We rent out benchtop assembly and test cells to factories that run them hard and send them back knocked about.
We need a miniature electric slide cylinder, with a motor-driven table for tooling, to replace the air slides in them.

1. Volume: 1,500 a year. Price aim: €400 each, without the controller.
2. Stroke 50 mm at 50 mm/s, carrying 6 kg horizontally, centred on the top tooling pattern. Some units stand upright with 2 kg, which must not run down when power is lost.
3. Push 466 N, as our 32 mm air cylinders do at 5.8 bar. The push covers the last 2 mm of a move and acts at the centre of the front tooling pattern. Life: one million full cycles, each with a push.
4. The tool must return to a taught position within 0.03 mm, approached from the same side.
5. Existing tooling bolts to the table's top (six M5, two rows 20 mm apart, pitch 25 mm) and to its front (four M5, 34 by 20 mm).
6. Existing fixtures hold the unit by either side (four screws on 70 by 34 mm, M6 from behind or M4 through, a 3 mm dowel midway in each 34 mm pair) or from below (two M5, 40 mm apart, a 3 mm dowel 12 mm behind each).
7. Room, with the table drawn in: 36 mm wide, 72 mm high, 220 mm long. Mass at most 1.2 kg, as cells are re-rigged by hand.
8. Our cabinet gives 24 V DC, fused at 3 A. It drives two-phase or three-phase motors and reads incremental position over RS-422. Our 4 mm round switches must fit along the sides.
9. Use is indoors, dry and behind guards, with dust and small chips. IP20 is enough.
10. Customers' programs will drive the table into its end stops at full speed. That must do no damage.
11. Our workshop must be able to change the motor in 15 minutes with hex keys, without disturbing the rest of the drive.

## Design

**What the brief loads**

Three cases size the slide.
- Push: 466 N along the front pattern's centre.
- Carry: 6 kg (59 N) on the top pattern.
- Crash: about 1,150 N at an end stop at full speed, an estimate still to be tested.

The push line is fixed by the front tooling, so the drive goes on that line and the push puts no moment into the guide.

**Getting 466 N from a motor that fits**

A screw with a 1 mm lead turns at 3,000 rpm for 50 mm/s. At 90 % efficiency, 466 N needs 466 × 0.001 / (2π × 0.9) = 0.082 N m. Bearings, seals and detent add an estimated 0.009, which makes 0.091 N m.

| Choice | Taken | Rejected, and why |
|---|---|---|
| Screw | Ball screw 6 × 1 | Lead 2: 0.174 N m, above the motor's 0.13 holding torque. Sliding screw at 30 %: 0.26 N m |
| Motor | 25 mm stepper, closed loop, direct | Small servo with 3:1 reducer: 9,000 rpm, and a reducer to pay for |
| Motor place | In line, 191.5 long | Under the screw: 41.5 to the table top + 10 bore radius + 3 wall + 25 motor = 79.5 high, over 72 |
| Guide | Preloaded ball rail (class not yet in the parts list) | Two rods in bushes 50 apart with 0.02 play: a tool 60 ahead can shift 0.01 + 0.02 × 60 / 50 = 0.034 either way, over the 0.03 allowed |

The price aim decides for the stepper without a reducer, and for a rolled screw.

Turning slowly, the stepper is expected to give 0.092 to 0.104 N m. The lower figure leaves almost no margin. There are 28 mm of free length for a longer motor if tests call for one. Its heavier rotor would raise the crash load, so the crash must then be tested with that motor.

**Keeping thrust out of the motor**

The motor's small bearings sit against a wave washer, so thrust would shift the rotor. The screw therefore has its own matched pair of angular-contact bearings, 4 × 13 × 5, in a steel holder at the body's rear. A locknut at 1 N m clamps the inner rings with 1 / (0.2 × 0.004) = 1,250 N, only a little over the estimated crash load, so the torque is to be confirmed by test. A ring nut clamps the outer rings.

A push drives the screw rearward, so the holder's two M3 screws carry it: 233 N each, or 46 MPa on 5.03 mm². A crash at the front stop raises that to 114 MPa.

A slit coupling, 12 × 13 and rated 0.2 N m, joins screw and motor.

**One guide, not two**

A size 12 rail with a long carriage steers the table. The payload sits 53.5 mm ahead of the carriage's middle: 59 × 0.0535 = 3.2 N m, a couple of 93 N over the 34 mm steel block. The rail is 101 long, and the 47.6 carriage stays on it from bumper to bumper.

A second tight guide on the rod would fight the rail. The rod is therefore ground to 14.8 in a 15 bush, and the nut holder's wear ring is 19.8 in a 20 bore. Both stand 0.1 clear all round and touch only when a load bends the table. The end plate's screw hole is 5.8 for an M5, so the rod finds its own centre before it is tightened.

**Stops and chips**

A urethane bumper stands 1 mm beyond each end of the stroke. A wiper cleans the rod. Its lip lies 3 behind the body's front face, and the rod's spanner flats, 5 long, reach 1.5 when the slide touches the rear bumper. In a crash the urethane can yield by up to 0.6, which still keeps the flats 0.9 short of the lip; flats 6 long would pass it by 0.1.

**Position and switches**

A magnet on the motor's rear shaft turns under a sensor board that sends A, B and Z over RS-422. At 4,000 counts a turn, one count is 0.00025 mm. A ring magnet on the nut holder works switches in four body grooves. 2.3 mm of aluminium is left between groove and bore.

**Materials and processes at 1,500 a year**

| Piece | Material | Process and what it asks |
|---|---|---|
| Body | 6063-T6 | Extruded with channel and grooves; bore and seats machined |
| Table | 6061-T6 | Slice of extruded angle, milled; inner radius 5 |
| Motor housing | 6061-T6 | Milled from bar; both centring seats in one set-up |
| Rod | Stainless 303 | Turned, drilled from both ends, ground |
| Nut holder, magnet hub, board posts | Brass C360 | Turned; mating diameters in one chucking |
| Bearing holder, ring nut, locknut, collar, wiper retainer | Steel 11SMnPb30 | Turned |
| Wear ring | Acetal | Turned, slit to spring into its groove |
| Bumpers | TPU | Moulded, snapped over collars |
| Encoder base and cover | PC-ABS | Moulded with 0.5° draft, no slides |
| Encoder board | FR4 | Etched, machine-placed |

The body takes about 154 m of profile a year, enough to justify a die. At about 108 cm³ it weighs 0.29 kg; in steel it would weigh 0.85 kg and put the unit near 1.5 kg, over the limit.

Ball screw and nut, bearings, rail and carriage, bush, wiper, coupling, motor, magnets and screws are bought.

**Cables that never flex**

The motor stands still, so no cable moves. A six-way socket for the motor faces forward along its side, with 27.5 mm of room for plug and leads. The encoder plug enters through the cover, on the same side.

**Assembly, and the motor swap**

1. Press bush, wiper and retainer into the body.
2. Build holder, ball screw, bearings and rod as one group. Push it in from the rear and screw down its flange.
3. Fit rail, carriage and table. Retract the table and tighten the rod's screw.
4. Build the encoder, coupling and housing onto the motor. Push this group onto the bearing holder's flange, tighten four M3, then the coupling's set screw through the side hole.
5. Snap on the encoder cover.

To change the motor, unplug it, loosen that set screw and remove the four M3. Their heads lie outside the motor's outline. The screw's bearings stay clamped. On an upright unit, first let the table down to within a turn of its lower stop, where the set screw faces the side hole: the detent goes with the motor, and the table can then sink 1 mm at most.

**Check against the brief**

| Need | Verdict |
|---|---|
| Price €400 | Not costed. Served by the direct stepper, rolled screw, extruded body and parts turned from bar |
| 50 mm stroke | Met: 50, plus 1 to each bumper |
| 50 mm/s with 6 kg | To be tested; the stepper runs at 10,000 steps/s |
| 2 kg upright, power off | To be tested. There is no brake: 22 N with the slide's own weight gives 0.003 N m at the screw, against about 0.009 of friction and detent |
| 466 N | To be tested; thin margin |
| One million cycles | To be tested. With a nut rating of about 700 N, (700/466)³ = 3.4 million turns under full push, against 2 million needed. A load factor of 1.2 leaves 1.96 million, so the maker must confirm at least 705 N |
| 0.03 mm return | To be tested |
| Tooling and fixture patterns | Met: table 20 × 25 and 34 × 20, sides 70 × 34, base 40 with dowels 12 behind. The M6 threads start 8 deep; ask the buyer if the fixtures' screws reach |
| 36 × 72 × 220 mm | Met: 32 × 64.5 × 191.5 |
| 1.2 kg | Met: 923 g |
| Cabinet, switches | Met: 24 V, two-phase, RS-422, 4.3 grooves for 4 mm switches. Not shown: the 3 A fuse. Two phases at 1.5 A could take all of it, so the supply current must be worked out |
| IP20 | Met; access holes are 4 mm and the encoder's plug window 14 × 4.2, too narrow for the 12.5 mm probe |
| Crash at full speed | To be tested; the front bumper also strikes the end of the bush, which only its press fit holds, so the bumper's 15.3 recess must open past the bush's 17. 1,150 N also puts 0.203 N m on the coupling, rated 0.2: check its peak rating |
| Motor swap in 15 minutes | To be tested; five screws, with a spare that has housing, coupling and encoder already on it |

Weak spots that remain:
- The full push is for short strokes only; continuous use at 466 N would wear out the ball nut.
- The guide channel is open behind the extended table, so chips can fall in. The carriage's end seals are the only defence. This stays open: the channel needs a cover, which isn't drawn yet.
- The end plate closes to 4.5 mm from the body under full thrust, and to 3.5 at the bumper, so the guards are essential. The buyer must still say whether opening them cuts the motor's supply.
- The wiper sits behind a pressed ring and is not a quick change.

design.py (build123d, millimetres) builds the pieces and their assembly, and ends with product, the parts list, where each made piece names the folder of its shop programs. Its other words: bodies: what moves as one, the first standing still; joins: how the copies of a body hold; joints: a tree, each at 0 in the pose drawn; flexible: thin and springy; stops: copies that meet at the end of a range; couples: gears, screws, belts and cables; cables: drawn only; order: each copy with the way it comes from, and how far; show: about six seconds of the product at work; stands: false if it is held, hung or bolted down; mounted: what a wall, door or bench holds; carries: the load of its use; yearly: how many are made in a year; spec: the ratings, loads, sizes and flows of such a product; drives: what moves each axis; tools: tool points with their payload; unit: two parts of one bought reducer or screw; tolerances: datums, sizes and fits that matter, by piece. Part 1 of 2:

FILE: design.py
"""Miniature electric slide cylinder: 50 mm stroke, 6 x 1 ball screw, closed-loop 25 mm stepper."""
import math

from build123d import *


# A piece's own Z runs along the screw toward the motor, its X toward the base, its Y across the width.
# Sizes that end in _AT are places along the screw from the body's front face, with the table retracted.

# Axis
STROKE = 50
OUT = 28
OVERTRAVEL = 1  # to each bumper
LEAD = 1
LEAD_IN = 0.5
EDGE_BREAK = 0.3
PITCH = {2: 0.4, 2.5: 0.45, 3: 0.5, 4: 0.7, 5: 0.8, 6: 1}
CLEARANCE = {2: 2.4, 3: 3.4, 5: 5.8}

# Body
WIDTH, BODY_L = 32, 102.5
BASE, WALL_TOP = 23, 31  # from the screw axis
CHANNEL_W, CHANNEL_FLOOR = 28, 24
RAIL_SEAT, DATUM_PLAY = 22, 0.1  # rail and carriage lie against the -Y flank of their seats; the play is at the other
PROFILE_R = 0.4
GROOVE_PITCH, GROOVE_MOUTH, GROOVE_D, GROOVE_DEEP = 12, 3.6, 4.3, 5  # C-slots for round 4 mm cylinder switches
BOLT_AT, BOLT_PITCH, BOLT_ROWS = 6, 70, 34
BOLT_D, BOLT_CBORE_D, BOLT_CBORE_DEEP = 5, 9.3, 8  # passes an M4 cap screw on an ISO 7089 washer
BOLT_THREAD, BOLT_TAP_DEEP = 6, 6.5  # for M6 from behind, on either face; it stops short of the base's dowel slot
DOWEL_D, DOWEL_DEEP, DOWEL_SLOT_L = 3, 3, 4  # H9, for ISO 2338 dowels
BASE_TAP_AT, BASE_DOWEL_AT, BASE_PITCH = 26, 38, 40
BASE_TAP_DEEP, BASE_DRILL_DEEP = 10, 11.4
FRONT_HOLE_D = 2.5
FRONT_RING_D, FRONT_RING_L = 21, 4  # the wiper's retainer
FRONT_RING_PRESS, FRONT_RING_BORE, LIP_ROOM_D, LIP_ROOM_L = 0.05, 15.4, 17.5, 2
WIPER_D, WIPER_T, WIPER_LIP_L, WIPER_AT = 20, 3, 1, FRONT_RING_L  # groove of a rod wiper 15 x 20 x 3/4
WIPER_FREE_D, WIPER_LIP_D = 20.2, 14.3  # before it is squeezed by 12 %
BUSH_D, BUSH_L, BUSH_PRESS = 17, 8, 0.05  # ISO 3547 wrapped bush
BUSH_AT = WIPER_AT + WIPER_T
BORE_D = 20
BORE_AT = BUSH_AT + BUSH_L
M3_TAP_DEEP, M3_DRILL_DEEP = 8.5, 10  # in the rear face
RAIL_TAP_DEEP, RAIL_DRILL_DEEP = 6, 7.5

# Guide: size 12 miniature rail with a long carriage
RAIL_W, RAIL_H, RAIL_L, RAIL_AT = 12, 7.5, 101, 1
RAIL_SEAT_W = RAIL_W + DATUM_PLAY
RAIL_HOLE_PITCH, RAIL_HOLES = 25, 4
RAIL_HOLE_D, RAIL_CBORE_D, RAIL_CBORE_DEEP = 3.5, 6, 4.5
TRACK_DOWN, TRACK_W, TRACK_DEEP = 2.4, 3.4, 1.5
GUIDE_H, GUIDE_PLAY = 13, 0.03
CARRIAGE_W, CARRIAGE_H, CARRIAGE_L, CARRIAGE_STEEL_L = 27, 10, 47.6, 34
CARRIAGE_HOLES, CARRIAGE_TAP_DEEP = 20, 3.5
CARRIAGE_SEAL_T, CARRIAGE_STEP = 1.5, 0.4
CARRIAGE_SEAT = RAIL_SEAT + GUIDE_H

# Table; places along it are from its front face
TABLE_AT, TABLE_L, TABLE_W, TABLE_T = -15.5, 114, 31, 9
TABLE_TOP, PLATE_H, PLATE_T, TABLE_FILLET, TABLE_CORNER_R = 41.5, 63.5, 11, 5, 0.5
TOOL_FIRST, TOOL_PITCH, TOOL_PAIRS, TOOL_ROWS = 14, 25, 3, 20
PLATE_HOLES = (34, 20)
SMALL_PCD, SMALL_TAP_DEEP, SMALL_DRILL_DEEP = 21, 4, 5.5
CARRIAGE_MID = 92.5
SHORT_MID, SHORT_PITCH = 85.5, 15  # spare holes for the short carriage
TABLE_CBORE_D, TABLE_CBORE_DEEP = 6, 3.5
RECESS_W, RECESS_FROM, RECESS_R = CARRIAGE_W + DATUM_PLAY, 20, 7
ROD_CBORE_D, ROD_CBORE_DEEP = 10.4, 7.5

# Bumpers; each snaps over a collar into the groove behind it
BUMPER_D, BUMPER_T, BUMPER_RECESS_D, BUMPER_LIP = 19.4, 2, 15.3, 0.9
NECK_D, NECK_L, NECK_COLLAR_D = 14, 1, 14.9

# The rail alone steers the rod, and the ball nut carries its rear end. Bush and wear ring stand clear by more than
# the seats' errors add up to, and bear only when a load bends the table
STEADY_PLAY = 0.2

# Nut holder, with places from its front face
HOLDER_AT = BORE_AT + BUMPER_T + OVERTRAVEL + STROKE
HOLDER_D, HOLDER_L, HOLDER_BORE = 19.4, 20.5, 6.6
NOSE_THREAD, NOSE_L, FINE_PITCH = 12, 17, 1  # from the rod's seat, which is level with the bumper's face
NOSE_RELIEF_D, NOSE_RELIEF_W, NOSE_CHAMFER = 10.5, 2, 0.7
SPIGOT_D, SPIGOT_L, CENTRING_PLAY = 12.5, 3, 0.02  # spigot and pocket centre rod and ball nut; the threads only pull
NUT_SEAT, NUT_D, NUT_TAP_DEEP, NUT_DRILL_DEEP = 7.5, 12, 6.5, 8.1
RING_MAGNET_FROM, RING_MAGNET_BORE, RING_MAGNET_L = 2.5, 15.4, 3
WEAR_FROM, WEAR_D, WEAR_BORE, WEAR_L = 7, BORE_D - STEADY_PLAY, 16.9, 8
GROOVE_PLAY, SLIT = 0.1, 1
HOLDER_FLATS, HOLDER_FLATS_L = 17, 4

# Rod; places along it are from its front end
ROD_AT = TABLE_AT + PLATE_T
ROD_D = 15
ROD_GROUND_D = ROD_D - STEADY_PLAY
ROD_L = HOLDER_AT - BUMPER_T - ROD_AT
ROD_FLATS, ROD_FLATS_L = 13, 5  # for a spanner of 13; short of the wiper's lip even when the rear bumper yields
ROD_TURN = 30  # where its thread leaves the flats
ROD_END_TAP_DEEP, ROD_END_DRILL_DEEP = 9.5, 12
ROD_BORE, ROD_BORE_DEEP = 7, 52
ROD_SEAT_DEEP, ROD_TAP_DEEP, ROD_DRILL_DEEP = 4, 18.5, 20.5
WASHER_T = 1

# Support bearings, their holder and retainer
BEARING_BORE, BEARING_D, BEARING_W = 4, 13, 5
SHOULDER_BORE = 10.5
STUB_L = 1.4  # carries the rear bumper, and leaves it room to yield
SUPPORT_AT = HOLDER_AT + HOLDER_L + OVERTRAVEL + BUMPER_T
SUPPORT_D, SUPPORT_LIP = BORE_D - 0.03, 1.5
BEARING_AT = SUPPORT_AT + SUPPORT_LIP
RETAINER_AT = BEARING_AT + 2 * BEARING_W
FLANGE_D, FLANGE_FLATS, FLANGE_SCREWS = 33.94, 23, 26.4
RETAINER_THREAD, RETAINER_PITCH, RETAINER_L = 15, 0.75, 5.1
RETAINER_NOSE_D, RETAINER_NOSE_L = 12.8, 2.3
RETAINER_DEEP = 4.5  # in the holder; thread is left over for a matched pair that is up to 0.5 narrower
PEG_SLOT_W, PEG_SLOT_DEEP = 2, 1.2
SEAT_THREAD_DEEP, SEAT_CORE_DEEP = 3, RETAINER_DEEP - EDGE_BREAK  # the seat is as long as both bearings
LOCKNUT_L, LOCKNUT_FLATS = 6, 7.938  # hexagon bar, for a spanner of 8
LOCKNUT_NOSE_D, LOCKNUT_NOSE_L, LOCKNUT_PITCH = 6.6, 2.4, 0.5

# Ball screw and nut
SCREW_D, SCREW_AT, SCREW_END_AT = 6, 17, 115
COLLAR_D, COLLAR_BORE, COLLAR_L = 6.8, 4.02, 2
COLLAR_AT = BEARING_AT - COLLAR_L
SCREW_END_D, SCREW_END_L, SCREW_FLAT = 3, 5.5, 1
NUT_L, NUT_THREAD, NUT_NOSE_L = 13, 10, 5

# Motor housing
HOUSING_L, HOUSING_H, HOUSING_R = 23, 46, 1.5
HOUSING_SCREWS, HOUSING_CBORE_D, HOUSING_CBORE_DEEP = (37, 23), 6.5, 4.5
ACCESS_AT = 113
POCKET_D, POCKET_W, POCKET_DEEP, POCKET_R = 34, 26, 7, 5
MOTOR_CBORE_D, MOTOR_GRIP = 4.3, 5

# Coupling
COUPLING_D, COUPLING_L, COUPLING_HUB, COUPLING_SCREW = 12, 13, 4.5, 2.5
COUPLING_AT = ACCESS_AT - COUPLING_SCREW

# Motor; places along it are from its flange
MOTOR_AT = BODY_L + HOUSING_L
MOTOR_W, MOTOR_CORNER = 25, 1.5
FRONT_CAP_L, STACK_L, REAR_CAP_L = 7.5, 24, 6
STACK_LAYERS, STACK_SEAM = 20, 0.1
MOTOR_L = FRONT_CAP_L + STACK_L + REAR_CAP_L
MOTOR_HOLES, PILOT_D, PILOT_L = 20, 16, 1.5
SHAFT_D, SHAFT_FLAT = 4, 1.5
SHAFT_L = MOTOR_AT - COUPLING_AT - COUPLING_L + COUPLING_HUB  # its end is the coupling's stop
TAIL_D, TAIL_FROM, TAIL_L = 3, 37.7, 2.7
ROTOR_D, AIR_GAP, ROTOR_TEETH, POLES = 14.5, 0.1, 50, 8
POLE_W, SHOE_W, SHOE_R, YOKE_D = 2.2, 4.6, 8.1, 22
COIL_FROM, COIL_TO, COIL_T, CAP_ROOM = 8.3, 10.6, 1.5, 2.6
MOTOR_BEARING_D, MOTOR_BEARING_W, MOTOR_BEARING_FROM = 9, 4, 1
WAVE_T = 0.5
SOCKET_W, SOCKET_L, SOCKET_H, SOCKET_R = 14, 10, 7, 2.5
PIN_W, PIN_PITCH, PINS, PIN_FROM, PIN_L = 0.5, 2, 6, 11, 4  # JST PH, side entry
PLUG_W, PLUG_T, PLUG_DEEP, PLUG_AXIS = 12.8, 4.5, 5.3, 16
WIRE_D = 0.5
PIN_LEVEL = FRONT_CAP_L + STACK_L + COIL_T + WIRE_D / 2

# Encoder; places along it are from the motor's rear face
ENCODER_AT = MOTOR_AT + MOTOR_L
ENCODER_L, SHELL, DRAFT, ROOT_R = 13, 1.2, 0.5, 0.4
CORNER_GAP_W, CORNER_GAP_L = 4.5, 3
TAB_W, TAB_H, TAB_FOOT_H = 13.6, 4.7, 2
COVER_R, WINDOW_W = 2, 14
LID_W, LID_L, LID_STEP = 21, 1.5, 0.3  # the seam beside the cover's rear edge
HOOK_WINDOW_W, HOOK_OFFSET, HOOK_NOTCH = 5.4, 5.2, 2
HOOK_CATCH, HOOK_PLAY = 0.5, 0.2
ENCODER_PILOT_D, ENCODER_PILOT_L, PILOT_PLAY, ENCODER_HOLE_D = 13, 0.8, 0.1, 10.8
BOARD_W, BOARD_T, BOARD_R, BOARD_LEVEL = 22.3, 1, 1.5, 6
BOARD_SCREWS, BOARD_HOLE_D, POST_D, POST_FOOT_D = 16.6, 2.2, 4.4, 3.3
PEG_X, PEG_Y, PEG_HOLE_D, PEG_FOOT_D = 4.2, 9.2, 1.5, 2
HUB_D, HUB_L, HUB_BORE = 10, 5.3, 3.03  # bonded to the shaft
MAGNET_D, MAGNET_T, MAGNET_POCKET_D = 8, 2.5, 8.05

UP = (Align.CENTER, Align.CENTER, Align.MIN)
DOWN = (Align.CENTER, Align.CENTER, Align.MAX)
POINT = math.tan(math.radians(31))  # height of a 118 degree drill point for each mm of radius


def grid(a, b):
    return [(i * a / 2, j * b / 2) for i, j in ((1, 1), (-1, 1), (-1, -1), (1, -1))]


def facing(normal, *points):
    """Places on a face whose outward normal is given."""
    return [Plane(origin=p, z_dir=normal).location for p in points]


RAIL_HOLES_AT = [RAIL_AT + RAIL_L / 2 + (k - (RAIL_HOLES - 1) / 2) * RAIL_HOLE_PITCH for k in range(RAIL_HOLES)]
BOLTS = [(x, BOLT_AT + k * BOLT_PITCH) for k in (0, 1) for x in (-BOLT_ROWS / 2, BOLT_ROWS / 2)]
BASE_TAPS_AT = [BASE_TAP_AT, BASE_TAP_AT + BASE_PITCH]
FLANGE_HOLES = [(-FLANGE_SCREWS / 2, 0), (FLANGE_SCREWS / 2, 0)]
TOOL_HOLES = [(y, TOOL_FIRST + k * TOOL_PITCH) for k in range(TOOL_PAIRS) for y in (-TOOL_ROWS / 2, TOOL_ROWS / 2)]
CARRIAGE_SCREWS = [(y, CARRIAGE_MID + z) for y, z in grid(CARRIAGE_HOLES, CARRIAGE_HOLES)]
SPARE_HOLES = [(y, SHORT_MID + z) for y, z in grid(CARRIAGE_HOLES, SHORT_PITCH)]
SMALL_HOLES = [(SMALL_PCD / 2 * i, SMALL_PCD / 2 * j) for i, j in ((1, 0), (0, 1), (-1, 0), (0, -1))]
BOARD_HOLES = [(0, -BOARD_SCREWS / 2), (0, BOARD_SCREWS / 2)]
BOARD_PEGS = [(PEG_X, -PEG_Y), (-PEG_X, PEG_Y)]


def drill_point(d, deep):
    """The cone that a twist drill leaves, at the current places."""
    with Locations((0, 0, -deep)):
        Cone(0, d / 2, d / 2 * POINT, align=DOWN, mode=Mode.SUBTRACT)


def tapped_hole(d, deep, drilled, pitch=None, flat=False):
    """A blind thread with its tap drill, at the current places."""
    core = d - (pitch or PITCH[d])
    Cylinder(d / 2, deep, align=DOWN, mode=Mode.SUBTRACT)
    Cylinder(core / 2, drilled, align=DOWN, mode=Mode.SUBTRACT)
    if not flat:
        drill_point(core, drilled)


def rim(part, d, z):
    """The circular edges of that diameter at that height."""
    return [e for e in part.edges().filter_by(GeomType.CIRCLE) if abs(2 * e.radius - d) < 1e-4 and abs(e.arc_center.Z - z) < 1e-4 and abs(e.normal().Z) > 0.99]


def make_ring(d, bore, length):
    with BuildPart() as ring:
        Cylinder(d / 2, length, align=UP)
        Hole(bore / 2)
    return ring.part


# ---------------------------------------------------------------- made pieces

def body_section():
    """The extruded outline: guide channel and four switch grooves."""
    with BuildSketch() as section:
        with Locations((-WALL_TOP, 0)):
            Rectangle(WALL_TOP + BASE, WIDTH, align=(Align.MIN, Align.CENTER))
            Rectangle(WALL_TOP - CHANNEL_FLOOR, CHANNEL_W, align=(Align.MIN, Align.CENTER), mode=Mode.SUBTRACT)
        with Locations(*grid(GROOVE_PITCH, WIDTH - 2 * GROOVE_DEEP + GROOVE_D)):
            Circle(GROOVE_D / 2, mode=Mode.SUBTRACT)
        with Locations(*grid(GROOVE_PITCH, WIDTH)):
            Rectangle(GROOVE_MOUTH, 2 * GROOVE_DEEP - GROOVE_D, mode=Mode.SUBTRACT)
        fillet([v for v in section.vertices() if abs(v.Y) > CHANNEL_W / 2 - 0.01 and (abs(v.Y) > WIDTH / 2 - 0.01 or v.X < -RAIL_SEAT)], PROFILE_R)
    return section.sketch


def make_body():
    with BuildPart() as body:
        extrude(body_section(), BODY_L)
        with BuildSketch():
            with Locations((-RAIL_SEAT, DATUM_PLAY / 2)):
                Rectangle(WALL_TOP - RAIL_SEAT, RAIL_SEAT_W, align=(Align.MAX, Align.CENTER))
        extrude(amount=BODY_L, mode=Mode.SUBTRACT)
        with Locations(*facing((-1, 0, 0), *[(-RAIL_SEAT, 0, z) for z in RAIL_HOLES_AT])):
            tapped_hole(3, RAIL_TAP_DEEP, RAIL_DRILL_DEEP)
        # Seats of retainer, wiper and bush, and the bore
        Cylinder(FRONT_RING_D / 2, FRONT_RING_L, align=UP, mode=Mode.SUBTRACT)
        Cylinder(WIPER_D / 2, BUSH_AT, align=UP, mode=Mode.SUBTRACT)
        with Locations((0, 0, BODY_L)):
            CounterBoreHole(BUSH_D / 2, BORE_D / 2, BODY_L - BORE_AT)
        chamfer(rim(body, BORE_D, BODY_L) + rim(body, BUSH_D, BUSH_AT), LEAD_IN)
        chamfer(rim(body, FRONT_RING_D, 0), EDGE_BREAK)
        with Locations(*[(x, y, BODY_L) for x, y in grid(*HOUSING_SCREWS) + FLANGE_HOLES]):
            tapped_hole(3, M3_TAP_DEEP, M3_DRILL_DEEP)
        # Mounting on either broad face
        for side in (1, -1):
            with Locations(*facing((0, side, 0), *[(x, side * WIDTH / 2, z) for x, z in BOLTS])):
                CounterBoreHole(BOLT_D / 2, BOLT_CBORE_D / 2, BOLT_CBORE_DEEP)
                Cylinder(BOLT_THREAD / 2, BOLT_CBORE_DEEP + BOLT_TAP_DEEP, align=DOWN, mode=Mode.SUBTRACT)
            with BuildSketch(Plane(origin=(0, side * WIDTH / 2, BOLT_AT), x_dir=(0, 0, 1), z_dir=(0, side, 0))):
                Circle(DOWEL_D / 2)
                with Locations((BOLT_PITCH, 0)):
                    SlotOverall(DOWEL_SLOT_L, DOWEL_D)
            extrude(amount=-DOWEL_DEEP, mode=Mode.SUBTRACT)
        with Locations((BOLT_ROWS / 2, 0, 0)):
            Cylinder(FRONT_HOLE_D / 2, BOLT_AT, align=UP, mode=Mode.SUBTRACT)
        # Mounting on the base
        with Locations(*facing((1, 0, 0), *[(BASE, 0, z) for z in BASE_TAPS_AT])):
            tapped_hole(5, BASE_TAP_DEEP, BASE_DRILL_DEEP, flat=True)
        with BuildSketch(Plane(origin=(BASE, 0, BASE_DOWEL_AT), x_dir=(0, 0, 1), z_dir=(1, 0, 0))):
            Circle(DOWEL_D / 2)
            with Locations((BASE_PITCH, 0)):
                SlotOverall(DOWEL_SLOT_L, DOWEL_D)
        extrude(amount=-DOWEL_DEEP, mode=Mode.SUBTRACT)
    return body.part


UNDERSIDE, PLATE_END = TABLE_T - TABLE_TOP, PLATE_H - TABLE_TOP
TABLE_OUTLINE = [(-TABLE_TOP, 0), (PLATE_END, 0), (PLATE_END, PLATE_T), (UNDERSIDE, PLATE_T), (UNDERSIDE, TABLE_L), (-TABLE_TOP, TABLE_L)]


def make_table():
    with BuildPart() as table:
        with BuildSketch(Plane.XZ) as outline:
            Polygon(*TABLE_OUTLINE, align=None)
            inside, *outside = outline.vertices().sort_by_distance((UNDERSIDE, PLATE_T, 0))
            fillet(outside, TABLE_CORNER_R)
            fillet(outline.vertices().sort_by_distance(inside)[0], TABLE_FILLET)
        extrude(amount=TABLE_W / 2, both=True)
        chamfer(table.faces().filter_by(Axis.Y).edges(), EDGE_BREAK)
        # Recess whose datum flank squares the table on the carriage
        with BuildSketch(Plane(origin=(-CARRIAGE_SEAT, DATUM_PLAY / 2, RECESS_FROM), x_dir=(0, 0, 1), z_dir=(1, 0, 0))):
            RectangleRounded(TABLE_L, RECESS_W, RECESS_R, align=(Align.MIN, Align.CENTER))
        extrude(amount=TABLE_T, mode=Mode.SUBTRACT)
        with Locations(*facing((-1, 0, 0), *[(-TABLE_TOP, y, z) for y, z in TOOL_HOLES])):
            Hole(5 / 2, TABLE_T + TABLE_FILLET)
        with Locations(*facing((-1, 0, 0), *[(-TABLE_TOP, y, z) for y, z in CARRIAGE_SCREWS])):
            CounterBoreHole(CLEARANCE[3] / 2, TABLE_CBORE_D / 2, TABLE_CBORE_DEEP, TABLE_T)
        with Locations(*facing((-1, 0, 0), *[(-TABLE_TOP, y, z) for y, z in SPARE_HOLES])):
            CounterBoreHole(CLEARANCE[3] / 2, TABLE_CBORE_D / 2, TABLE_CBORE_DEEP, TABLE_T)
        # The front counterbores of the two patterns run together as slots
        with BuildSketch(Plane(origin=(-TABLE_TOP, 0, 0), x_dir=(0, 0, 1), z_dir=(-1, 0, 0))):
            for y in (-CARRIAGE_HOLES / 2, CARRIAGE_HOLES / 2):
                with Locations(((SHORT_MID - SHORT_PITCH / 2 + CARRIAGE_MID - CARRIAGE_HOLES / 2) / 2, y)):
                    SlotCenterToCenter(CARRIAGE_MID - CARRIAGE_HOLES / 2 - SHORT_MID + SHORT_PITCH / 2, TABLE_CBORE_D)
        extrude(amount=-TABLE_CBORE_DEEP, mode=Mode.SUBTRACT)
        # End plate; fully retracted, the ball nut centres the rod in the wide hole before its screw is tightened
        with Locations(*facing((0, 0, -1), (0, 0, 0))):
            CounterBoreHole(CLEARANCE[5] / 2, ROD_CBORE_D / 2, ROD_CBORE_DEEP, PLATE_T)
        with Locations(*facing((0, 0, -1), *[(x, y, 0) for x, y in grid(*PLATE_HOLES)])):
            Hole(5 / 2, PLATE_T)
        with Locations(*facing((0, 0, -1), *[(x, y, 0) for x, y in SMALL_HOLES])):
            tapped_hole(2.5, SMALL_TAP_DEEP, SMALL_DRILL_DEEP)
    return table.part


def pocket_outline():
    with BuildSketch() as pocket:
        Circle(POCKET_D / 2)
        Rectangle(2 * POCKET_D, POCKET_W, mode=Mode.INTERSECT)
        fillet([v for v in pocket.vertices() if abs(v.Y) > 1], POCKET_R)
    return pocket.sketch


def make_motor_housing():
    with BuildPart() as housing:
        Box(HOUSING_H, WIDTH, HOUSING_L, align=UP)
        fillet(housing.edges().filter_by(Axis.Z), HOUSING_R)
        chamfer(housing.faces().filter_by(Axis.Z).edges(), EDGE_BREAK)
        extrude(pocket_outline(), POCKET_DEEP, mode=Mode.SUBTRACT)
        chamfer(housing.faces().sort_by(Axis.Z)[0].inner_wires()[0].edges(), EDGE_BREAK)
        Hole(PILOT_D / 2)
        chamfer(rim(housing, PILOT_D, HOUSING_L), EDGE_BREAK)
        with Locations(*[(x, y, HOUSING_L) for x, y in grid(*HOUSING_SCREWS)]):
            CounterBoreHole(CLEARANCE[3] / 2, HOUSING_CBORE_D / 2, HOUSING_CBORE_DEEP)
        with Locations(*facing((0, 0, -1), *[(x, y, 0) for x, y in grid(MOTOR_HOLES, MOTOR_HOLES)])):
            CounterBoreHole(CLEARANCE[2] / 2, MOTOR_CBORE_D / 2, HOUSING_L - MOTOR_GRIP)
        # A key reaches the coupling from either broad face; the holes are tapped M4, so that the user can plug them
        with Locations(*facing((0, 1, 0), (0, 0, ACCESS_AT - BODY_L))):
            Hole(4 / 2)
    return housing.part


def make_rod():
    with BuildPart() as rod:
        Cylinder(ROD_GROUND_D / 2, ROD_L, align=UP)
        chamfer(rim(rod, ROD_GROUND_D, 0), LEAD_IN)
        with Locations(*facing((0, 0, -1), (0, 0, 0))):
            tapped_hole(5, ROD_END_TAP_DEEP, ROD_END_DRILL_DEEP)
        with Locations((0, 0, ROD_L)):
            Hole(ROD_BORE / 2, ROD_BORE_DEEP)
            drill_point(ROD_BORE, ROD_BORE_DEEP)
            tapped_hole(NOSE_THREAD, ROD_TAP_DEEP, ROD_DRILL_DEEP, FINE_PITCH)
            Hole(SPIGOT_D / 2, ROD_SEAT_DEEP)
        chamfer(rim(rod, ROD_GROUND_D, ROD_L) + rim(rod, SPIGOT_D, ROD_L), EDGE_BREAK)
        with Locations((0, ROD_FLATS / 2 + ROD_D / 2, 0), (0, -ROD_FLATS / 2 - ROD_D / 2, 0)):
            Box(ROD_D, ROD_D, ROD_FLATS_L, align=UP, mode=Mode.SUBTRACT)
    return rod.part


def bumper_neck(length):
    """A groove and a collar in front of the face at Z = 0."""
    Cylinder(NECK_D / 2, NECK_L, align=DOWN)
    with Locations((0, 0, -NECK_L)):
        Cylinder(NECK_COLLAR_D / 2, length - NECK_L, align=DOWN)


NOSE_TIP, SPIGOT_END = -BUMPER_T - NOSE_L, -BUMPER_T - SPIGOT_L


def make_nut_holder():
    with BuildPart() as holder:
        Cylinder(HOLDER_D / 2, HOLDER_L, align=UP)
        bumper_neck(BUMPER_T)
        Cylinder((SPIGOT_D - CENTRING_PLAY) / 2, -SPIGOT_END, align=DOWN)
        chamfer(rim(holder, SPIGOT_D - CENTRING_PLAY, SPIGOT_END), EDGE_BREAK)
        Cylinder(NOSE_THREAD / 2, -NOSE_TIP, align=DOWN)
        chamfer(rim(holder, NECK_COLLAR_D, -BUMPER_T), EDGE_BREAK)
        chamfer(rim(holder, HOLDER_D, 0) + rim(holder, HOLDER_D, HOLDER_L), LEAD_IN)
        chamfer(rim(holder, NOSE_THREAD, NOSE_TIP), NOSE_CHAMFER)
        # Thread relief, and the grooves of magnet and wear ring
        with BuildSketch(Plane.XZ):
            for d, start, wide in ((NOSE_RELIEF_D, SPIGOT_END - NOSE_RELIEF_W, NOSE_RELIEF_W), (RING_MAGNET_BORE, RING_MAGNET_FROM, RING_MAGNET_L + GROOVE_PLAY), (WEAR_BORE, WEAR_FROM, WEAR_L + GROOVE_PLAY)):
                with Locations((d / 2, start)):
                    Rectangle(HOLDER_D, wide, align=(Align.MIN, Align.MIN))
        revolve(axis=Axis.Z, mode=Mode.SUBTRACT)
        with Locations((0, 0, HOLDER_L)):
            CounterBoreHole(HOLDER_BORE / 2, NUT_D / 2, HOLDER_L - NUT_SEAT)
        chamfer(rim(holder, NUT_D, HOLDER_L), LEAD_IN)
        with Locations((0, 0, NUT_SEAT)):
            tapped_hole(NUT_THREAD, NUT_TAP_DEEP, NUT_DRILL_DEEP, FINE_PITCH, flat=True)
        with Locations(*[(0, side * (HOLDER_FLATS + HOLDER_D) / 2, HOLDER_L) for side in (1, -1)]):
            Box(HOLDER_D, HOLDER_D, HOLDER_FLATS_L, align=DOWN, mode=Mode.SUBTRACT)
    return holder.part


def make_wiper_retainer():
    """Pressed in flush, it closes the wiper's groove and keeps chips from the lip."""
    outer = FRONT_RING_D + FRONT_RING_PRESS
    with BuildPart() as ring:
        Cylinder(outer / 2, FRONT_RING_L, align=UP)
        chamfer(rim(ring, outer, FRONT_RING_L), EDGE_BREAK / 2)
        with Locations((0, 0, FRONT_RING_L)):
            CounterBoreHole(FRONT_RING_BORE / 2, LIP_ROOM_D / 2, LIP_ROOM_L)
        chamfer(rim(ring, LIP_ROOM_D, FRONT_RING_L) + rim(ring, FRONT_RING_BORE, FRONT_RING_L - LIP_ROOM_L), EDGE_BREAK)
    return ring.part


def make_wear_ring():
    """Split, so that it springs into its groove and lets air pass the holder."""
    with BuildPart() as ring:
        Cylinder(WEAR_D / 2, WEAR_L, align=UP)
        chamfer(ring.edges().filter_by(GeomType.CIRCLE), EDGE_BREAK)
        Hole(WEAR_BORE / 2)
        with Locations((WEAR_D / 2, 0, 0)):
            Box(WEAR_D / 2, SLIT, WEAR_L, align=UP, mode=Mode.SUBTRACT)
    return ring.part


def make_bumper():
    with BuildPart() as bumper:
        Cylinder(BUMPER_D / 2, BUMPER_T, align=UP)
        with Locations(*facing((0, 0, -1), (0, 0, 0))):
            CounterBoreHole(NECK_D / 2, BUMPER_RECESS_D / 2, BUMPER_T - BUMPER_LIP)
    return bumper.part


SUPPORT_L = RETAINER_AT + RETAINER_DEEP - SUPPORT_AT
FLANGE_FROM = BODY_L - SUPPORT_AT


def make_bearing_holder():
    """Its spigot centres in the body's bore, and its flange centres the motor housing."""
    with BuildPart() as holder:
        bumper_neck(STUB_L)
        Cylinder(SUPPORT_D / 2, FLANGE_FROM, align=UP)
        with Locations((0, 0, FLANGE_FROM)):
            Cylinder(FLANGE_D / 2, SUPPORT_L - FLANGE_FROM, align=UP)
        with Locations((0, 0, SUPPORT_L)):
            CounterBoreHole(SHOULDER_BORE / 2, BEARING_D / 2, SUPPORT_L - SUPPORT_LIP)
            tapped_hole(RETAINER_THREAD, SEAT_THREAD_DEEP, SEAT_CORE_DEEP, RETAINER_PITCH, flat=True)
        chamfer(rim(holder, SUPPORT_D, 0) + rim(holder, FLANGE_D, SUPPORT_L), LEAD_IN)
        chamfer(rim(holder, BEARING_D, SUPPORT_L - SEAT_CORE_DEEP), EDGE_BREAK)
        chamfer(rim(holder, NECK_COLLAR_D, -STUB_L), EDGE_BREAK / 2)
        Box(2 * FLANGE_D, FLANGE_FLATS, 4 * SUPPORT_L, mode=Mode.INTERSECT)
        with Locations(*FLANGE_HOLES):
            Hole(CLEARANCE[3] / 2)
    return holder.part


def make_screw_collar():
    """It widens the rolled screw's narrow shoulder to the face of the inner ring."""
    return make_ring(COLLAR_D, COLLAR_BORE, COLLAR_L)


def make_bearing_retainer():
    """A ring nut for a peg spanner: its nose reaches past the thread's run-out and clamps the outer rings."""
    with BuildPart() as retainer:
        Cylinder(RETAINER_NOSE_D / 2, RETAINER_NOSE_L, align=UP)
        with Locations((0, 0, RETAINER_NOSE_L)):
            Cylinder(RETAINER_THREAD / 2, RETAINER_L - RETAINER_NOSE_L, align=UP)
        chamfer(rim(retainer, RETAINER_THREAD, RETAINER_NOSE_L), EDGE_BREAK)
        Hole(SHOULDER_BORE / 2)
        with Locations((0, 0, RETAINER_L)):
            with PolarLocations(RETAINER_THREAD / 2, 4):
                Box(RETAINER_THREAD / 2, PEG_SLOT_W, PEG_SLOT_DEEP, align=DOWN, mode=Mode.SUBTRACT)
    return retainer.part


def make_locknut():
    """Tightened to 1 N m, it clamps both inner rings and the collar solid with 1250 N; none of that passes the balls."""
    with BuildPart() as nut:
        with BuildSketch(Plane.XY.offset(LOCKNUT_NOSE_L)):
            RegularPolygon(LOCKNUT_FLATS / 2, 6, major_radius=False)
        extrude(amount=LOCKNUT_L - LOCKNUT_NOSE_L)
        Cylinder(LOCKNUT_NOSE_D / 2, LOCKNUT_NOSE_L, align=UP)
        Hole(BEARING_BORE / 2)
    return nut.part


def make_magnet_hub():
    with BuildPart() as hub:
        Cylinder(HUB_D / 2, HUB_L, align=UP)
        with Locations((0, 0, HUB_L)):
            CounterBoreHole(HUB_BORE / 2, MAGNET_POCKET_D / 2, MAGNET_T)
        chamfer(rim(hub, HUB_BORE, 0) + rim(hub, MAGNET_POCKET_D, HUB_L), EDGE_BREAK)
    return hub.part


def make_board_post():
    """Its foot passes through the base and stands on the motor, so that the board's screw squeezes no plastic."""
    with BuildPart() as post:
        Cylinder(POST_FOOT_D / 2, SHELL, align=UP)
        with Locations((0, 0, SHELL)):
            Cylinder(POST_D / 2, BOARD_LEVEL - SHELL, align=UP)
        Hole(BOARD_HOLE_D / 2)
    return post.part


def make_encoder_base():
    """A cross-shaped tray: its corners leave the motor's tie screws free, and two pegs centre the board."""
    arm, middle = MOTOR_W - 2 * CORNER_GAP_W, (MOTOR_W - SHELL) / 2
    with BuildPart() as base:
        with BuildSketch():
            Rectangle(MOTOR_W - SHELL, arm)
            Rectangle(arm, MOTOR_W - SHELL)
        extrude(amount=SHELL)
        # A tab on each side; the one under the socket rises to the board's top
        for turn, high in ((0, BOARD_LEVEL + BOARD_T), (90, TAB_H), (180, TAB_H), (270, TAB_H)):
            with BuildSketch(Plane.XY.rotated((0, 0, turn))):
                with Locations((middle, 0)):
                    Rectangle(SHELL, arm)
            extrude(amount=TAB_FOOT_H)
            with BuildSketch(Plane.XY.rotated((0, 0, turn)).offset(TAB_FOOT_H)):
                with Locations((middle, 0)):
                    Rectangle(SHELL, TAB_W)
            extrude(amount=high - TAB_FOOT_H, taper=DRAFT)
        fillet([e for e in base.edges().filter_by_position(Axis.Z, SHELL, SHELL) if e.length > TAB_W], ROOT_R)
        # Pegs, tied to the tabs beside them
        with BuildSketch():
            with Locations(*BOARD_PEGS):
                Circle(PEG_FOOT_D / 2)
        extrude(amount=BOARD_LEVEL - 2 * PILOT_PLAY, taper=DRAFT)
        fillet([e for e in base.edges().filter_by_position(Axis.Z, SHELL, SHELL).filter_by(GeomType.CIRCLE) if e.radius > 2 * ROOT_R], ROOT_R * 3 / 4)
        with Locations(*BOARD_PEGS):
            Cylinder((PEG_HOLE_D - PILOT_PLAY) / 2, BOARD_LEVEL + BOARD_T + LEAD_IN, align=UP)
        chamfer(rim(base, PEG_HOLE_D - PILOT_PLAY, BOARD_LEVEL + BOARD_T + LEAD_IN), EDGE_BREAK)
        with BuildSketch():
            with Locations(*[(x, math.copysign(PEG_Y + middle, y) / 2) for x, y in BOARD_PEGS]):
                Rectangle(SHELL, middle - PEG_Y)
        extrude(amount=TAB_H, taper=DRAFT)
        Cylinder((ENCODER_PILOT_D - PILOT_PLAY) / 2, ENCODER_PILOT_L - PILOT_PLAY, align=DOWN)
        Hole(ENCODER_HOLE_D / 2)
        with Locations(*BOARD_HOLES):
            Hole((POST_FOOT_D + PILOT_PLAY) / 2)
        chamfer(rim(base, POST_FOOT_D + PILOT_PLAY, SHELL), EDGE_BREAK)
    return base.part


def cover_skin():
    with BuildPart() as skin:
        with BuildSketch(Plane.XY.offset(CORNER_GAP_L)):
            RectangleRounded(MOTOR_W, MOTOR_W, COVER_R)
        extrude(amount=ENCODER_L - CORNER_GAP_L, taper=DRAFT)
        fillet(skin.faces().sort_by(Axis.Z)[-1].edges(), 0.8)
        with BuildSketch(Plane.XY.offset(ENCODER_L - LID_L)):
            with GridLocations(0, MOTOR_W, 1, 2):
                Rectangle(LID_W, 2 * LID_STEP)
        extrude(amount=LID_L, taper=-DRAFT, mode=Mode.SUBTRACT)
    return skin.part


COVER_INNER = MOTOR_W / 2 - SHELL
HOOK_TIP, HOOK_TOP = BOARD_W / 2 - HOOK_CATCH, BOARD_LEVEL - HOOK_PLAY


def hook_windows():
    """The openings in the rear edge through which the mould forms the hooks, and a blade levers them free."""
    low, high, half = ENCODER_L - HOOK_NOTCH, ENCODER_L - HOOK_NOTCH / 2, HOOK_WINDOW_W / 2
    with BuildPart() as windows:
        for side in (1, -1):
            with BuildSketch(Plane.XY.offset(HOOK_TOP)):
                with Locations((side * HOOK_OFFSET, side * (COVER_INNER - SHELL / 2))):
                    RectangleRounded(HOOK_WINDOW_W, SHELL, ROOT_R)
            extrude(amount=ENCODER_L, taper=-DRAFT)
            with BuildSketch(Plane(origin=(side * HOOK_OFFSET, side * (COVER_INNER - SHELL / 2), 0), x_dir=(-side, 0, 0), z_dir=(0, side, 0))) as notch:
                steps = [(SHELL - half, high), (SHELL - half, low), (-half, low), (-half, 2 * ENCODER_L)]
                Polygon(*[(-x, z) for x, z in steps], *reversed(steps), align=None)
                fillet(notch.vertices(), ROOT_R)
            extrude(amount=3 * SHELL)
        fillet(windows.edges().group_by(Axis.Z)[0], EDGE_BREAK)
    return windows.part


def make_encoder_cover():
    """Its rim rests on the base's tabs, and two hooks snap under the board."""
    arm = MOTOR_W - 2 * CORNER_GAP_W
    with BuildPart() as cover:
        add(cover_skin())
        with BuildSketch(Plane.XY.offset(CORNER_GAP_L)):
            RectangleRounded(2 * COVER_INNER, 2 * COVER_INNER, COVER_R - SHELL)
        extrude(amount=ENCODER_L - CORNER_GAP_L - SHELL, taper=DRAFT, mode=Mode.SUBTRACT)
        fillet(cover.faces().filter_by(Axis.Z).sort_by(Axis.Z)[-2].edges(), SHELL / 2)
        # A notch for each tab
        for plane in (Plane.XZ, Plane.YZ):
            with BuildSketch(plane):
                RectangleRounded(arm, 2 * TAB_H, ROOT_R)
            extrude(amount=MOTOR_W, both=True, mode=Mode.SUBTRACT)
        # Window of the encoder's socket
        with BuildSketch(Plane.YZ.offset(COVER_INNER - SHELL)) as window:
            with Locations((0, CORNER_GAP_L)):
                Trapezoid(WINDOW_W + 0.1, ENCODER_L - 1.5 * SHELL - CORNER_GAP_L, 90 - DRAFT, align=(Align.CENTER, Align.MIN))
            fillet(window.vertices().group_by(Axis.Y)[-1], ROOT_R)
        extrude(amount=3 * SHELL, mode=Mode.SUBTRACT)
        for side in (1, -1):
            with BuildSketch(Plane(origin=(side * HOOK_OFFSET, 0, 0), x_dir=(0, side, 0), z_dir=(side, 0, 0))):
                back, top = COVER_INNER + SHELL / 2, HOOK_TOP + ROOT_R
                Polygon((COVER_INNER, TAB_H), (back, TAB_H), (back, top), (HOOK_TIP, top), (HOOK_TIP, HOOK_TOP - 0.2), align=None)
            extrude(amount=HOOK_WINDOW_W / 2 - ROOT_R, both=True)
        add(hook_windows(), mode=Mode.SUBTRACT)
    return cover.part


def make_encoder_board():
    with BuildPart() as board:
        with BuildSketch():
            RectangleRounded(BOARD_W, BOARD_W, BOARD_R)
            with Locations(*BOARD_HOLES):
                Circle(BOARD_HOLE_D / 2, mode=Mode.SUBTRACT)
            with Locations(*BOARD_PEGS):
                Circle(PEG_HOLE_D / 2, mode=Mode.SUBTRACT)
        extrude(amount=BOARD_T)
    return board.part


# ---------------------------------------------------------------- bought pieces

def rail_section(play=0.0):
    """Rail on X = 0, rising toward -X, with a ball track in each flank."""
    side, top, track = RAIL_W / 2 + play, -RAIL_H - play, TRACK_DOWN - RAIL_H
    half = [(0, side), (track + TRACK_W / 2, side), (track + 0.3, side - TRACK_DEEP), (track - 0.3, side - TRACK_DEEP), (track - TRACK_W / 2, side), (top + EDGE_BREAK, side), (top, side - EDGE_BREAK)]
    with BuildSketch() as section:
        Polygon(*half, *[(x, -y) for x, y in reversed(half)], align=None)
    return section.sketch


def make_guide_rail():
    with BuildPart() as rail:
        extrude(rail_section(), RAIL_L, dir=(0, 0, 1))
        with Locations(*facing((-1, 0, 0), *[(-RAIL_H, 0, z - RAIL_AT) for z in RAIL_HOLES_AT])):
            CounterBoreHole(RAIL_HOLE_D / 2, RAIL_CBORE_D / 2, RAIL_CBORE_DEEP)
    return rail.part


def carriage_slice(length, step):
    with BuildPart() as piece:
        with BuildSketch():
            with Locations((step - GUIDE_H, 0)):
                RectangleRounded(CARRIAGE_H - step, CARRIAGE_W - 2 * step, 0.5, align=(Align.MIN, Align.CENTER))
            add(rail_section(GUIDE_PLAY), mode=Mode.SUBTRACT)
        extrude(amount=length / 2, both=True)
    return piece.part


CARRIAGE_CAP_L = (CARRIAGE_L - CARRIAGE_STEEL_L) / 2 - CARRIAGE_SEAL_T


def make_carriage():
    with BuildPart() as carriage:
        add(carriage_slice(CARRIAGE_STEEL_L, 0))
        with Locations(*facing((-1, 0, 0), *[(-GUIDE_H, y, z) for y, z in grid(CARRIAGE_HOLES, CARRIAGE_HOLES)])):
            tapped_hole(3, CARRIAGE_TAP_DEEP, CARRIAGE_TAP_DEEP + 1, flat=True)
    return carriage.part


def make_carriage_cap():
    return carriage_slice(CARRIAGE_CAP_L, CARRIAGE_STEP)


def make_carriage_seal():
    return carriage_slice(CARRIAGE_SEAL_T, 2 * CARRIAGE_STEP)


def make_wiper():
    """The lip stands ahead of its heel. The groove lies so deep that the rod's flats stop short of the lip, even at the bumper."""
    lip, outer, neck, heel = WIPER_LIP_D / 2, WIPER_FREE_D / 2, LIP_ROOM_D / 2 - EDGE_BREAK, ROD_D / 2 + EDGE_BREAK
    with BuildPart() as wiper:
        with BuildSketch(Plane.XZ):
            Polygon((lip, -WIPER_LIP_L), (lip + LEAD_IN, -WIPER_LIP_L), (neck, 0), (outer, 0), (outer, WIPER_T - EDGE_BREAK), (outer - EDGE_BREAK, WIPER_T), (heel, WIPER_T), (heel, WIPER_LIP_L / 2), align=None)
        revolve(axis=Axis.Z)
    return wiper.part


def make_rod_bush():
    with BuildPart() as bush:
        add(make_ring(BUSH_D + BUSH_PRESS, ROD_D, BUSH_L))
        chamfer(rim(bush, BUSH_D + BUSH_PRESS, BUSH_L) + rim(bush, ROD_D, BUSH_L), EDGE_BREAK)
    return bush.part


def make_switch_magnet():
    """Split, so that it opens over the holder."""
    with BuildPart() as magnet:
        add(make_ring(HOLDER_D, RING_MAGNET_BORE, RING_MAGNET_L))
        with Locations((HOLDER_D / 2, 0, 0)):
            Box(HOLDER_D / 2, SLIT, RING_MAGNET_L, align=UP, mode=Mode.SUBTRACT)
    return magnet.part


def make_ball_screw():
    """From its free end: ball track, journal with M4 x 0.5 thread, and a flatted end for the coupling."""
    shoulder, end = COLLAR_AT - SCREW_AT, SCREW_END_AT - SCREW_AT
    with BuildPart() as screw:
        Cylinder(SCREW_D / 2, shoulder, align=UP)
        Cylinder(BEARING_BORE / 2, end - SCREW_END_L, align=UP)
        Cylinder(SCREW_END_D / 2, end, align=UP)
        chamfer(rim(screw, SCREW_D, 0) + rim(screw, BEARING_BORE, end - SCREW_END_L) + rim(screw, SCREW_END_D, end), EDGE_BREAK)
        with Locations((0, SCREW_FLAT + SCREW_END_D / 2, end)):
            Box(SCREW_END_D, SCREW_END_D, COUPLING_HUB - LEAD_IN, align=DOWN, mode=Mode.SUBTRACT)
    return screw.part


def make_ball_nut():
    outer = NUT_D - CENTRING_PLAY
    with BuildPart() as nut:
        Cylinder(outer / 2, NUT_L, align=UP)
        Cylinder(NUT_THREAD / 2, NUT_NOSE_L, align=DOWN)
        chamfer(rim(nut, NUT_THREAD, -NUT_NOSE_L) + rim(nut, outer, 0) + rim(nut, outer, NUT_L), LEAD_IN)
        Hole(SCREW_D / 2 + 0.02)
        # Slots for a pin key, and the three ball returns
        with Locations((0, 0, NUT_L)):
            with PolarLocations(NUT_D / 2, 2):
                Box(4, 2, 1.5, align=DOWN, mode=Mode.SUBTRACT)
        for k in range(3):
            with Locations(Rot(0, 0, 120 * k + 90) * Pos(NUT_D / 2, 0, 3 + 3 * k) * Rot(0, 90, 0)):
                Hole(1.5, 0.6)
    return nut.part


def make_inner_ring(bore, d, wide):
    return make_ring(bore + 0.32 * (d - bore), bore, wide)


def make_outer_ring(bore, d, wide):
    """With balls and shields, which lie below the faces."""
    with BuildPart() as ring:
        add(make_ring(d, bore + 0.32 * (d - bore) + 0.06, wide))
        with Locations((0, 0, 0), (0, 0, wide)):
            Cylinder((d - 0.3 * (d - bore)) / 2, 0.6, mode=Mode.SUBTRACT)
    return ring.part


def make_coupling():
    """The motor's shaft stops on the step between its two bores."""
    with BuildPart() as coupling:
        Cylinder(COUPLING_D / 2, COUPLING_L, align=UP)
        with Locations((0, 0, COUPLING_L)):
            CounterBoreHole(SCREW_END_D / 2 + 0.01, SHAFT_D / 2 + 0.01, COUPLING_HUB)
        chamfer(rim(coupling, COUPLING_D, 0) + rim(coupling, COUPLING_D, COUPLING_L) + rim(coupling, SCREW_END_D + 0.02, 0) + rim(coupling, SHAFT_D + 0.02, COUPLING_L), EDGE_BREAK)
        # Crossed slits let it bend
        for k in range(4):
            with Locations(Pos(0, 0, COUPLING_L / 2 + (k - 1.5) * 0.9) * Rot(0, 0, (0, 180, 90, 270)[k]) * Pos(2.5, 0, 0)):
                Box(COUPLING_D, COUPLING_D, 0.35, mode=Mode.SUBTRACT)
        with Locations(*facing((0, 1, 0), (0, 0, COUPLING_SCREW), (0, 0, COUPLING_L - COUPLING_SCREW))):
            Cylinder(2.5 / 2, COUPLING_D, align=UP, mode=Mode.SUBTRACT)
    return coupling.part


def motor_section(hole):
    with BuildSketch() as section:
        Rectangle(MOTOR_W, MOTOR_W)
        chamfer(section.vertices(), MOTOR_CORNER)
        with Locations(*grid(MOTOR_HOLES, MOTOR_HOLES)):
            Circle(hole / 2, mode=Mode.SUBTRACT)
    return section.sketch


def make_motor_front_cap():
    with BuildPart() as cap:
        extrude(motor_section(2), FRONT_CAP_L)
        Cylinder(PILOT_D / 2 - 0.015, PILOT_L, align=DOWN)
        chamfer(rim(cap, PILOT_D - 0.03, -PILOT_L), EDGE_BREAK)
        with Locations((0, 0, FRONT_CAP_L)):
            Hole(YOKE_D / 2, CAP_ROOM)
            CounterBoreHole(7.5 / 2, MOTOR_BEARING_D / 2, FRONT_CAP_L - MOTOR_BEARING_FROM)
    return cap.part


POLE_ANGLES = [(k + 0.5) * 360 / POLES for k in range(POLES)]


def make_motor_stator():
    layer = STACK_L / STACK_LAYERS
    with BuildPart() as stator:
        # Packs of laminations with a shallow seam between them, each notched in the middle of its four sides
        for k in range(2 * STACK_LAYERS + 1):
            with BuildSketch(Plane.XY.offset(k * layer / 2)) as sheet:
                Rectangle(MOTOR_W - STACK_SEAM * (k % 2 == 0), MOTOR_W - STACK_SEAM * (k % 2 == 0))
                chamfer(sheet.vertices(), MOTOR_CORNER)
        loft(ruled=True)
        with Locations(*grid(MOTOR_HOLES, MOTOR_HOLES)):
            Hole(2.2 / 2)
        with Locations(*[(0, 0, (k + 0.5) * layer) for k in range(STACK_LAYERS)]):
            with PolarLocations(MOTOR_W / 2, 4):
                Box(1, 0.8, layer / 2, mode=Mode.SUBTRACT)
        with BuildSketch():
            Circle(YOKE_D / 2)
            for angle in POLE_ANGLES:
                with Locations(Rot(0, 0, angle)):
                    Rectangle(YOKE_D, POLE_W, align=(Align.MIN, Align.CENTER), mode=Mode.SUBTRACT)
                    Rectangle(SHOE_R, SHOE_W, align=(Align.MIN, Align.CENTER), mode=Mode.SUBTRACT)
            Circle(ROTOR_D / 2 + AIR_GAP)
        extrude(amount=STACK_L, mode=Mode.SUBTRACT)
    return stator.part


def make_motor_winding():
    """A coil on each pole; the crossover wires join them in a ring at the rear."""
    with BuildPart() as winding:
        with BuildSketch(*[Plane.YZ.rotated((0, 0, angle)).offset(COIL_FROM) for angle in POLE_ANGLES]):
            with Locations((0, STACK_L / 2)):
                RectangleRounded(POLE_W + 2 * COIL_T, STACK_L + 2 * COIL_T, COIL_T)
                Rectangle(POLE_W, STACK_L, mode=Mode.SUBTRACT)
        extrude(amount=COIL_TO - COIL_FROM)
        with BuildSketch(Plane.XY.offset(STACK_L + COIL_T / 4)):
            Circle(COIL_FROM + 2 * WIRE_D + COIL_T)
            Circle(COIL_FROM + COIL_T, mode=Mode.SUBTRACT)
        extrude(amount=WIRE_D)
    return winding.part


def make_motor_rear_cap():
    with BuildPart() as cap:
        extrude(motor_section(2.2), REAR_CAP_L)
        with BuildSketch():
            Circle(YOKE_D / 2)
            Rectangle(MOTOR_W, SOCKET_W - 1, align=(Align.MIN, Align.CENTER))
            Circle(MOTOR_BEARING_D / 2 + 1.2, mode=Mode.SUBTRACT)
        extrude(amount=CAP_ROOM, mode=Mode.SUBTRACT)
        Cylinder(MOTOR_BEARING_D / 2, MOTOR_BEARING_W + WAVE_T, align=UP, mode=Mode.SUBTRACT)
        with Locations((0, 0, REAR_CAP_L)):
            CounterBoreHole(7 / 2, ENCODER_PILOT_D / 2, ENCODER_PILOT_L)
        with Locations(*BOARD_HOLES):
            Hole(2 / 2)
    return cap.part

def make_motor_rotor():
    """Two toothed cups, half a tooth apart, on either side of a disc magnet."""
    front, rear = MOTOR_BEARING_FROM + MOTOR_BEARING_W, FRONT_CAP_L + STACK_L
    middle, cup, disc = FRONT_CAP_L + STACK_L / 2, 10.5, 2
    with BuildPart() as rotor:
        with Locations((0, 0, -SHAFT_L)):
            Cylinder(SHAFT_D / 2, SHAFT_L + TAIL_FROM, align=UP)
        Cylinder(TAIL_D / 2, TAIL_FROM + TAIL_L, align=UP)
        chamfer(rim(rotor, SHAFT_D, -SHAFT_L) + rim(rotor, TAIL_D, TAIL_FROM + TAIL_L), EDGE_BREAK)
        with Locations((0, 0, front)):
            Cylinder(5.4 / 2, rear - front, align=UP)
        with Locations((0, 0, middle)):
            Cylinder(ROTOR_D / 2 - 0.7, disc)
        for start, turn in ((middle - disc / 2 - cup, 0), (middle + disc / 2, 180 / ROTOR_TEETH)):
            with BuildSketch(Plane.XY.offset(start)):
                Circle(ROTOR_D / 2)
                with PolarLocations(ROTOR_D / 2, ROTOR_TEETH, turn):
                    Rectangle(0.7, 0.4, mode=Mode.SUBTRACT)
            extrude(amount=cup)
        with Locations((0, SHAFT_FLAT + SHAFT_D / 2, -SHAFT_L)):
            Box(SHAFT_D, SHAFT_D, COUPLING_HUB, align=UP, mode=Mode.SUBTRACT)
    return rotor.part


PIN_PLACES = [(k - (PINS - 1) / 2) * PIN_PITCH for k in range(PINS)]


def make_motor_socket():
    """Its mouth looks toward the housing, so that the plug goes in along the motor, clear of the base's mounting face."""
    with BuildPart() as socket:
        with Locations((MOTOR_W / 2, 0, MOTOR_L)):
            Box(SOCKET_H, SOCKET_W, SOCKET_L, align=(Align.MIN, Align.CENTER, Align.MAX))
        fillet(socket.edges().filter_by(Axis.Y).group_by(Axis.Z)[-1].sort_by(Axis.X)[-1], SOCKET_R)
        # Tongue in the rear cap, then the plug's room with its key way
        with Locations((MOTOR_W / 2, 0, FRONT_CAP_L + STACK_L)):
            Box(1, SOCKET_W - 1, CAP_ROOM, align=(Align.MAX, Align.CENTER, Align.MIN))
        with BuildSketch(Plane.XY.offset(MOTOR_L - SOCKET_L)):
            with Locations((PLUG_AXIS, 0)):
                Rectangle(PLUG_T, PLUG_W)
                Rectangle(PLUG_AXIS - MOTOR_W / 2, 3 * PIN_PITCH, align=(Align.MAX, Align.CENTER))
        extrude(amount=PLUG_DEEP, mode=Mode.SUBTRACT)
        with Locations((0, 0, PIN_LEVEL)):
            add(make_motor_pins(), mode=Mode.SUBTRACT)
    return socket.part


def make_motor_pins():
    """Out of the rear cap, then bent forward."""
    with BuildPart() as pins:
        with Locations(*[(PLUG_AXIS + PIN_W / 2, y, PIN_W / 2) for y in PIN_PLACES]):
            Box(PLUG_AXIS + PIN_W / 2 - PIN_FROM, PIN_W, PIN_W, align=(Align.MAX, Align.CENTER, Align.MAX))
            Box(PIN_W, PIN_W, PIN_L + PIN_W, align=(Align.MAX, Align.CENTER, Align.MAX))
    return pins.part


def make_encoder_magnet():
    with BuildPart() as magnet:
        Cylinder(MAGNET_D / 2, MAGNET_T, align=UP)
        chamfer(magnet.edges().filter_by(GeomType.CIRCLE), 0.2)
    return magnet.part


CAP_HEADS = {2: (3.8, 1.5), 3: (5.5, 2.5), 5: (8.5, 4)}  # ISO 4762: head and key


def hex_socket(key, top, deep):
    with BuildSketch(Plane.XY.offset(top)) as socket:
        RegularPolygon(key / 2, 6, major_radius=False)
    extrude(socket.sketch, -deep, mode=Mode.SUBTRACT)


def make_cap_screw(d, length):
    head, key = CAP_HEADS[d]
    with BuildPart() as screw:
        Cylinder(head / 2, d, align=UP)
        Cylinder(d / 2, length, align=DOWN)
        chamfer(rim(screw, head, d) + rim(screw, d, -length), 0.1 * d)
        hex_socket(key, d, 0.55 * d)
    return screw.part


def make_button_screw(length):
    """ISO 7380 M3."""
    with BuildPart() as screw:
        with BuildSketch(Plane.XZ):
            with BuildLine():
                Polyline((1.3, 1.65), (0, 1.65), (0, -length), (1.2, -length), (1.5, 0.3 - length), (1.5, 0), (2.85, 0), (2.85, 0.3))
                RadiusArc((2.85, 0.3), (1.3, 1.65), -3)
            make_face()
        revolve(axis=Axis.Z)
        hex_socket(2, 1.65, 1.1)
    return screw.part


def make_set_screw(d, length, key):
    with BuildPart() as screw:
        Cylinder(d / 2, length, align=DOWN)
        chamfer(rim(screw, d, -length), 0.12 * d)
        hex_socket(key, 0, 0.4 * d)
    return screw.part


# ---------------------------------------------------------------- assembly

AXIS_Z = WIDTH / 2  # the unit lies on a broad face


def at(along, x=0.0, y=0.0):
    """A piece's own frame at that place along the screw."""
    return Plane(origin=(along, x, AXIS_Z + y), x_dir=(0, 1, 0), z_dir=(1, 0, 0)).location


FROM_TOP, FROM_FRONT, FROM_SIDE = Rot(0, -90, 0), Rot(180, 0, 0), Rot(-90, 0, 0)  # where a screw's head looks
CARRIAGE_AT = TABLE_AT + CARRIAGE_MID
STACK_AT = MOTOR_AT + FRONT_CAP_L
REAR_CAP_AT = STACK_AT + STACK_L
HUB_AT = MOTOR_AT + TAIL_FROM
BEARINGS_AT = [BEARING_AT, BEARING_AT + BEARING_W]
MOTOR_BEARINGS_AT = [MOTOR_AT + MOTOR_BEARING_FROM, REAR_CAP_AT]
COUPLING_SCREW_L, TIE_SCREW_L = 4, 33

if __name__ == "__main__":
    body, table, housing, rod = make_body(), make_table(), make_motor_housing(), make_rod()
    bumper, post, cap, seal = make_bumper(), make_board_post(), make_carriage_cap(), make_carriage_seal()
    inner, outer = make_inner_ring(BEARING_BORE, BEARING_D, BEARING_W), make_outer_ring(BEARING_BORE, BEARING_D, BEARING_W)
    motor_inner, motor_outer = make_inner_ring(SHAFT_D, MOTOR_BEARING_D, MOTOR_BEARING_W), make_outer_ring(SHAFT_D, MOTOR_BEARING_D, MOTOR_BEARING_W)
    rail_screw, table_screw, housing_screw = make_cap_screw(3, 8), make_cap_screw(3, 6), make_cap_screw(3, 25)
    motor_screw, board_screw, tie_screw = make_cap_screw(2, 8), make_cap_screw(2, 10), make_cap_screw(2, TIE_SCREW_L)
    flange_screw, coupling_screw = make_button_screw(12), make_set_screw(2.5, COUPLING_SCREW_L, 1.3)
    assembly = Compound(children=[
        at(0) * body,  # Body-1
        at(0) * make_wiper_retainer(),  # Wiper retainer-1
        at(WIPER_AT) * make_wiper(),  # Wiper-1
        at(BUSH_AT) * make_rod_bush(),  # Rod bush-1
        *[at(z) * bumper for z in (HOLDER_AT - OUT - BUMPER_T, SUPPORT_AT - BUMPER_T)],  # Bumper
        at(RAIL_AT, -RAIL_SEAT) * make_guide_rail(),  # Guide rail-1
        *[at(z, RAIL_CBORE_DEEP - RAIL_H - RAIL_SEAT) * FROM_TOP * rail_screw for z in RAIL_HOLES_AT],  # Rail screw
        at(CARRIAGE_AT - OUT, -RAIL_SEAT) * make_carriage(),  # Carriage-1
        *[at(CARRIAGE_AT - OUT + end * (CARRIAGE_STEEL_L + CARRIAGE_CAP_L) / 2, -RAIL_SEAT) * cap for end in (-1, 1)],  # Carriage cap
        *[at(CARRIAGE_AT - OUT + end * (CARRIAGE_L - CARRIAGE_SEAL_T) / 2, -RAIL_SEAT) * seal for end in (-1, 1)],  # Carriage seal
        at(TABLE_AT - OUT) * table,  # Table-1
        *[at(TABLE_AT - OUT + z, TABLE_CBORE_DEEP - TABLE_TOP, y) * FROM_TOP * table_screw for y, z in CARRIAGE_SCREWS],  # Table screw
        at(ROD_AT - OUT) * Rot(0, 0, ROD_TURN) * rod,  # Rod-1
        at(TABLE_AT - OUT + ROD_CBORE_DEEP - WASHER_T) * make_ring(10, 5.3, WASHER_T),  # Rod washer-1
        at(TABLE_AT - OUT + ROD_CBORE_DEEP - WASHER_T) * FROM_FRONT * make_cap_screw(5, 12),  # Rod screw-1
        at(HOLDER_AT - OUT) * make_nut_holder(),  # Nut holder-1
        at(HOLDER_AT - OUT + RING_MAGNET_FROM + GROOVE_PLAY / 2) * make_switch_magnet(),  # Switch magnet-1
        at(HOLDER_AT - OUT + WEAR_FROM + GROOVE_PLAY / 2) * make_wear_ring(),  # Wear ring-1
        at(HOLDER_AT - OUT + NUT_SEAT) * make_ball_nut(),  # Ball nut-1
        at(SCREW_AT) * make_ball_screw(),  # Ball screw-1
        at(COLLAR_AT) * make_screw_collar(),  # Screw collar-1
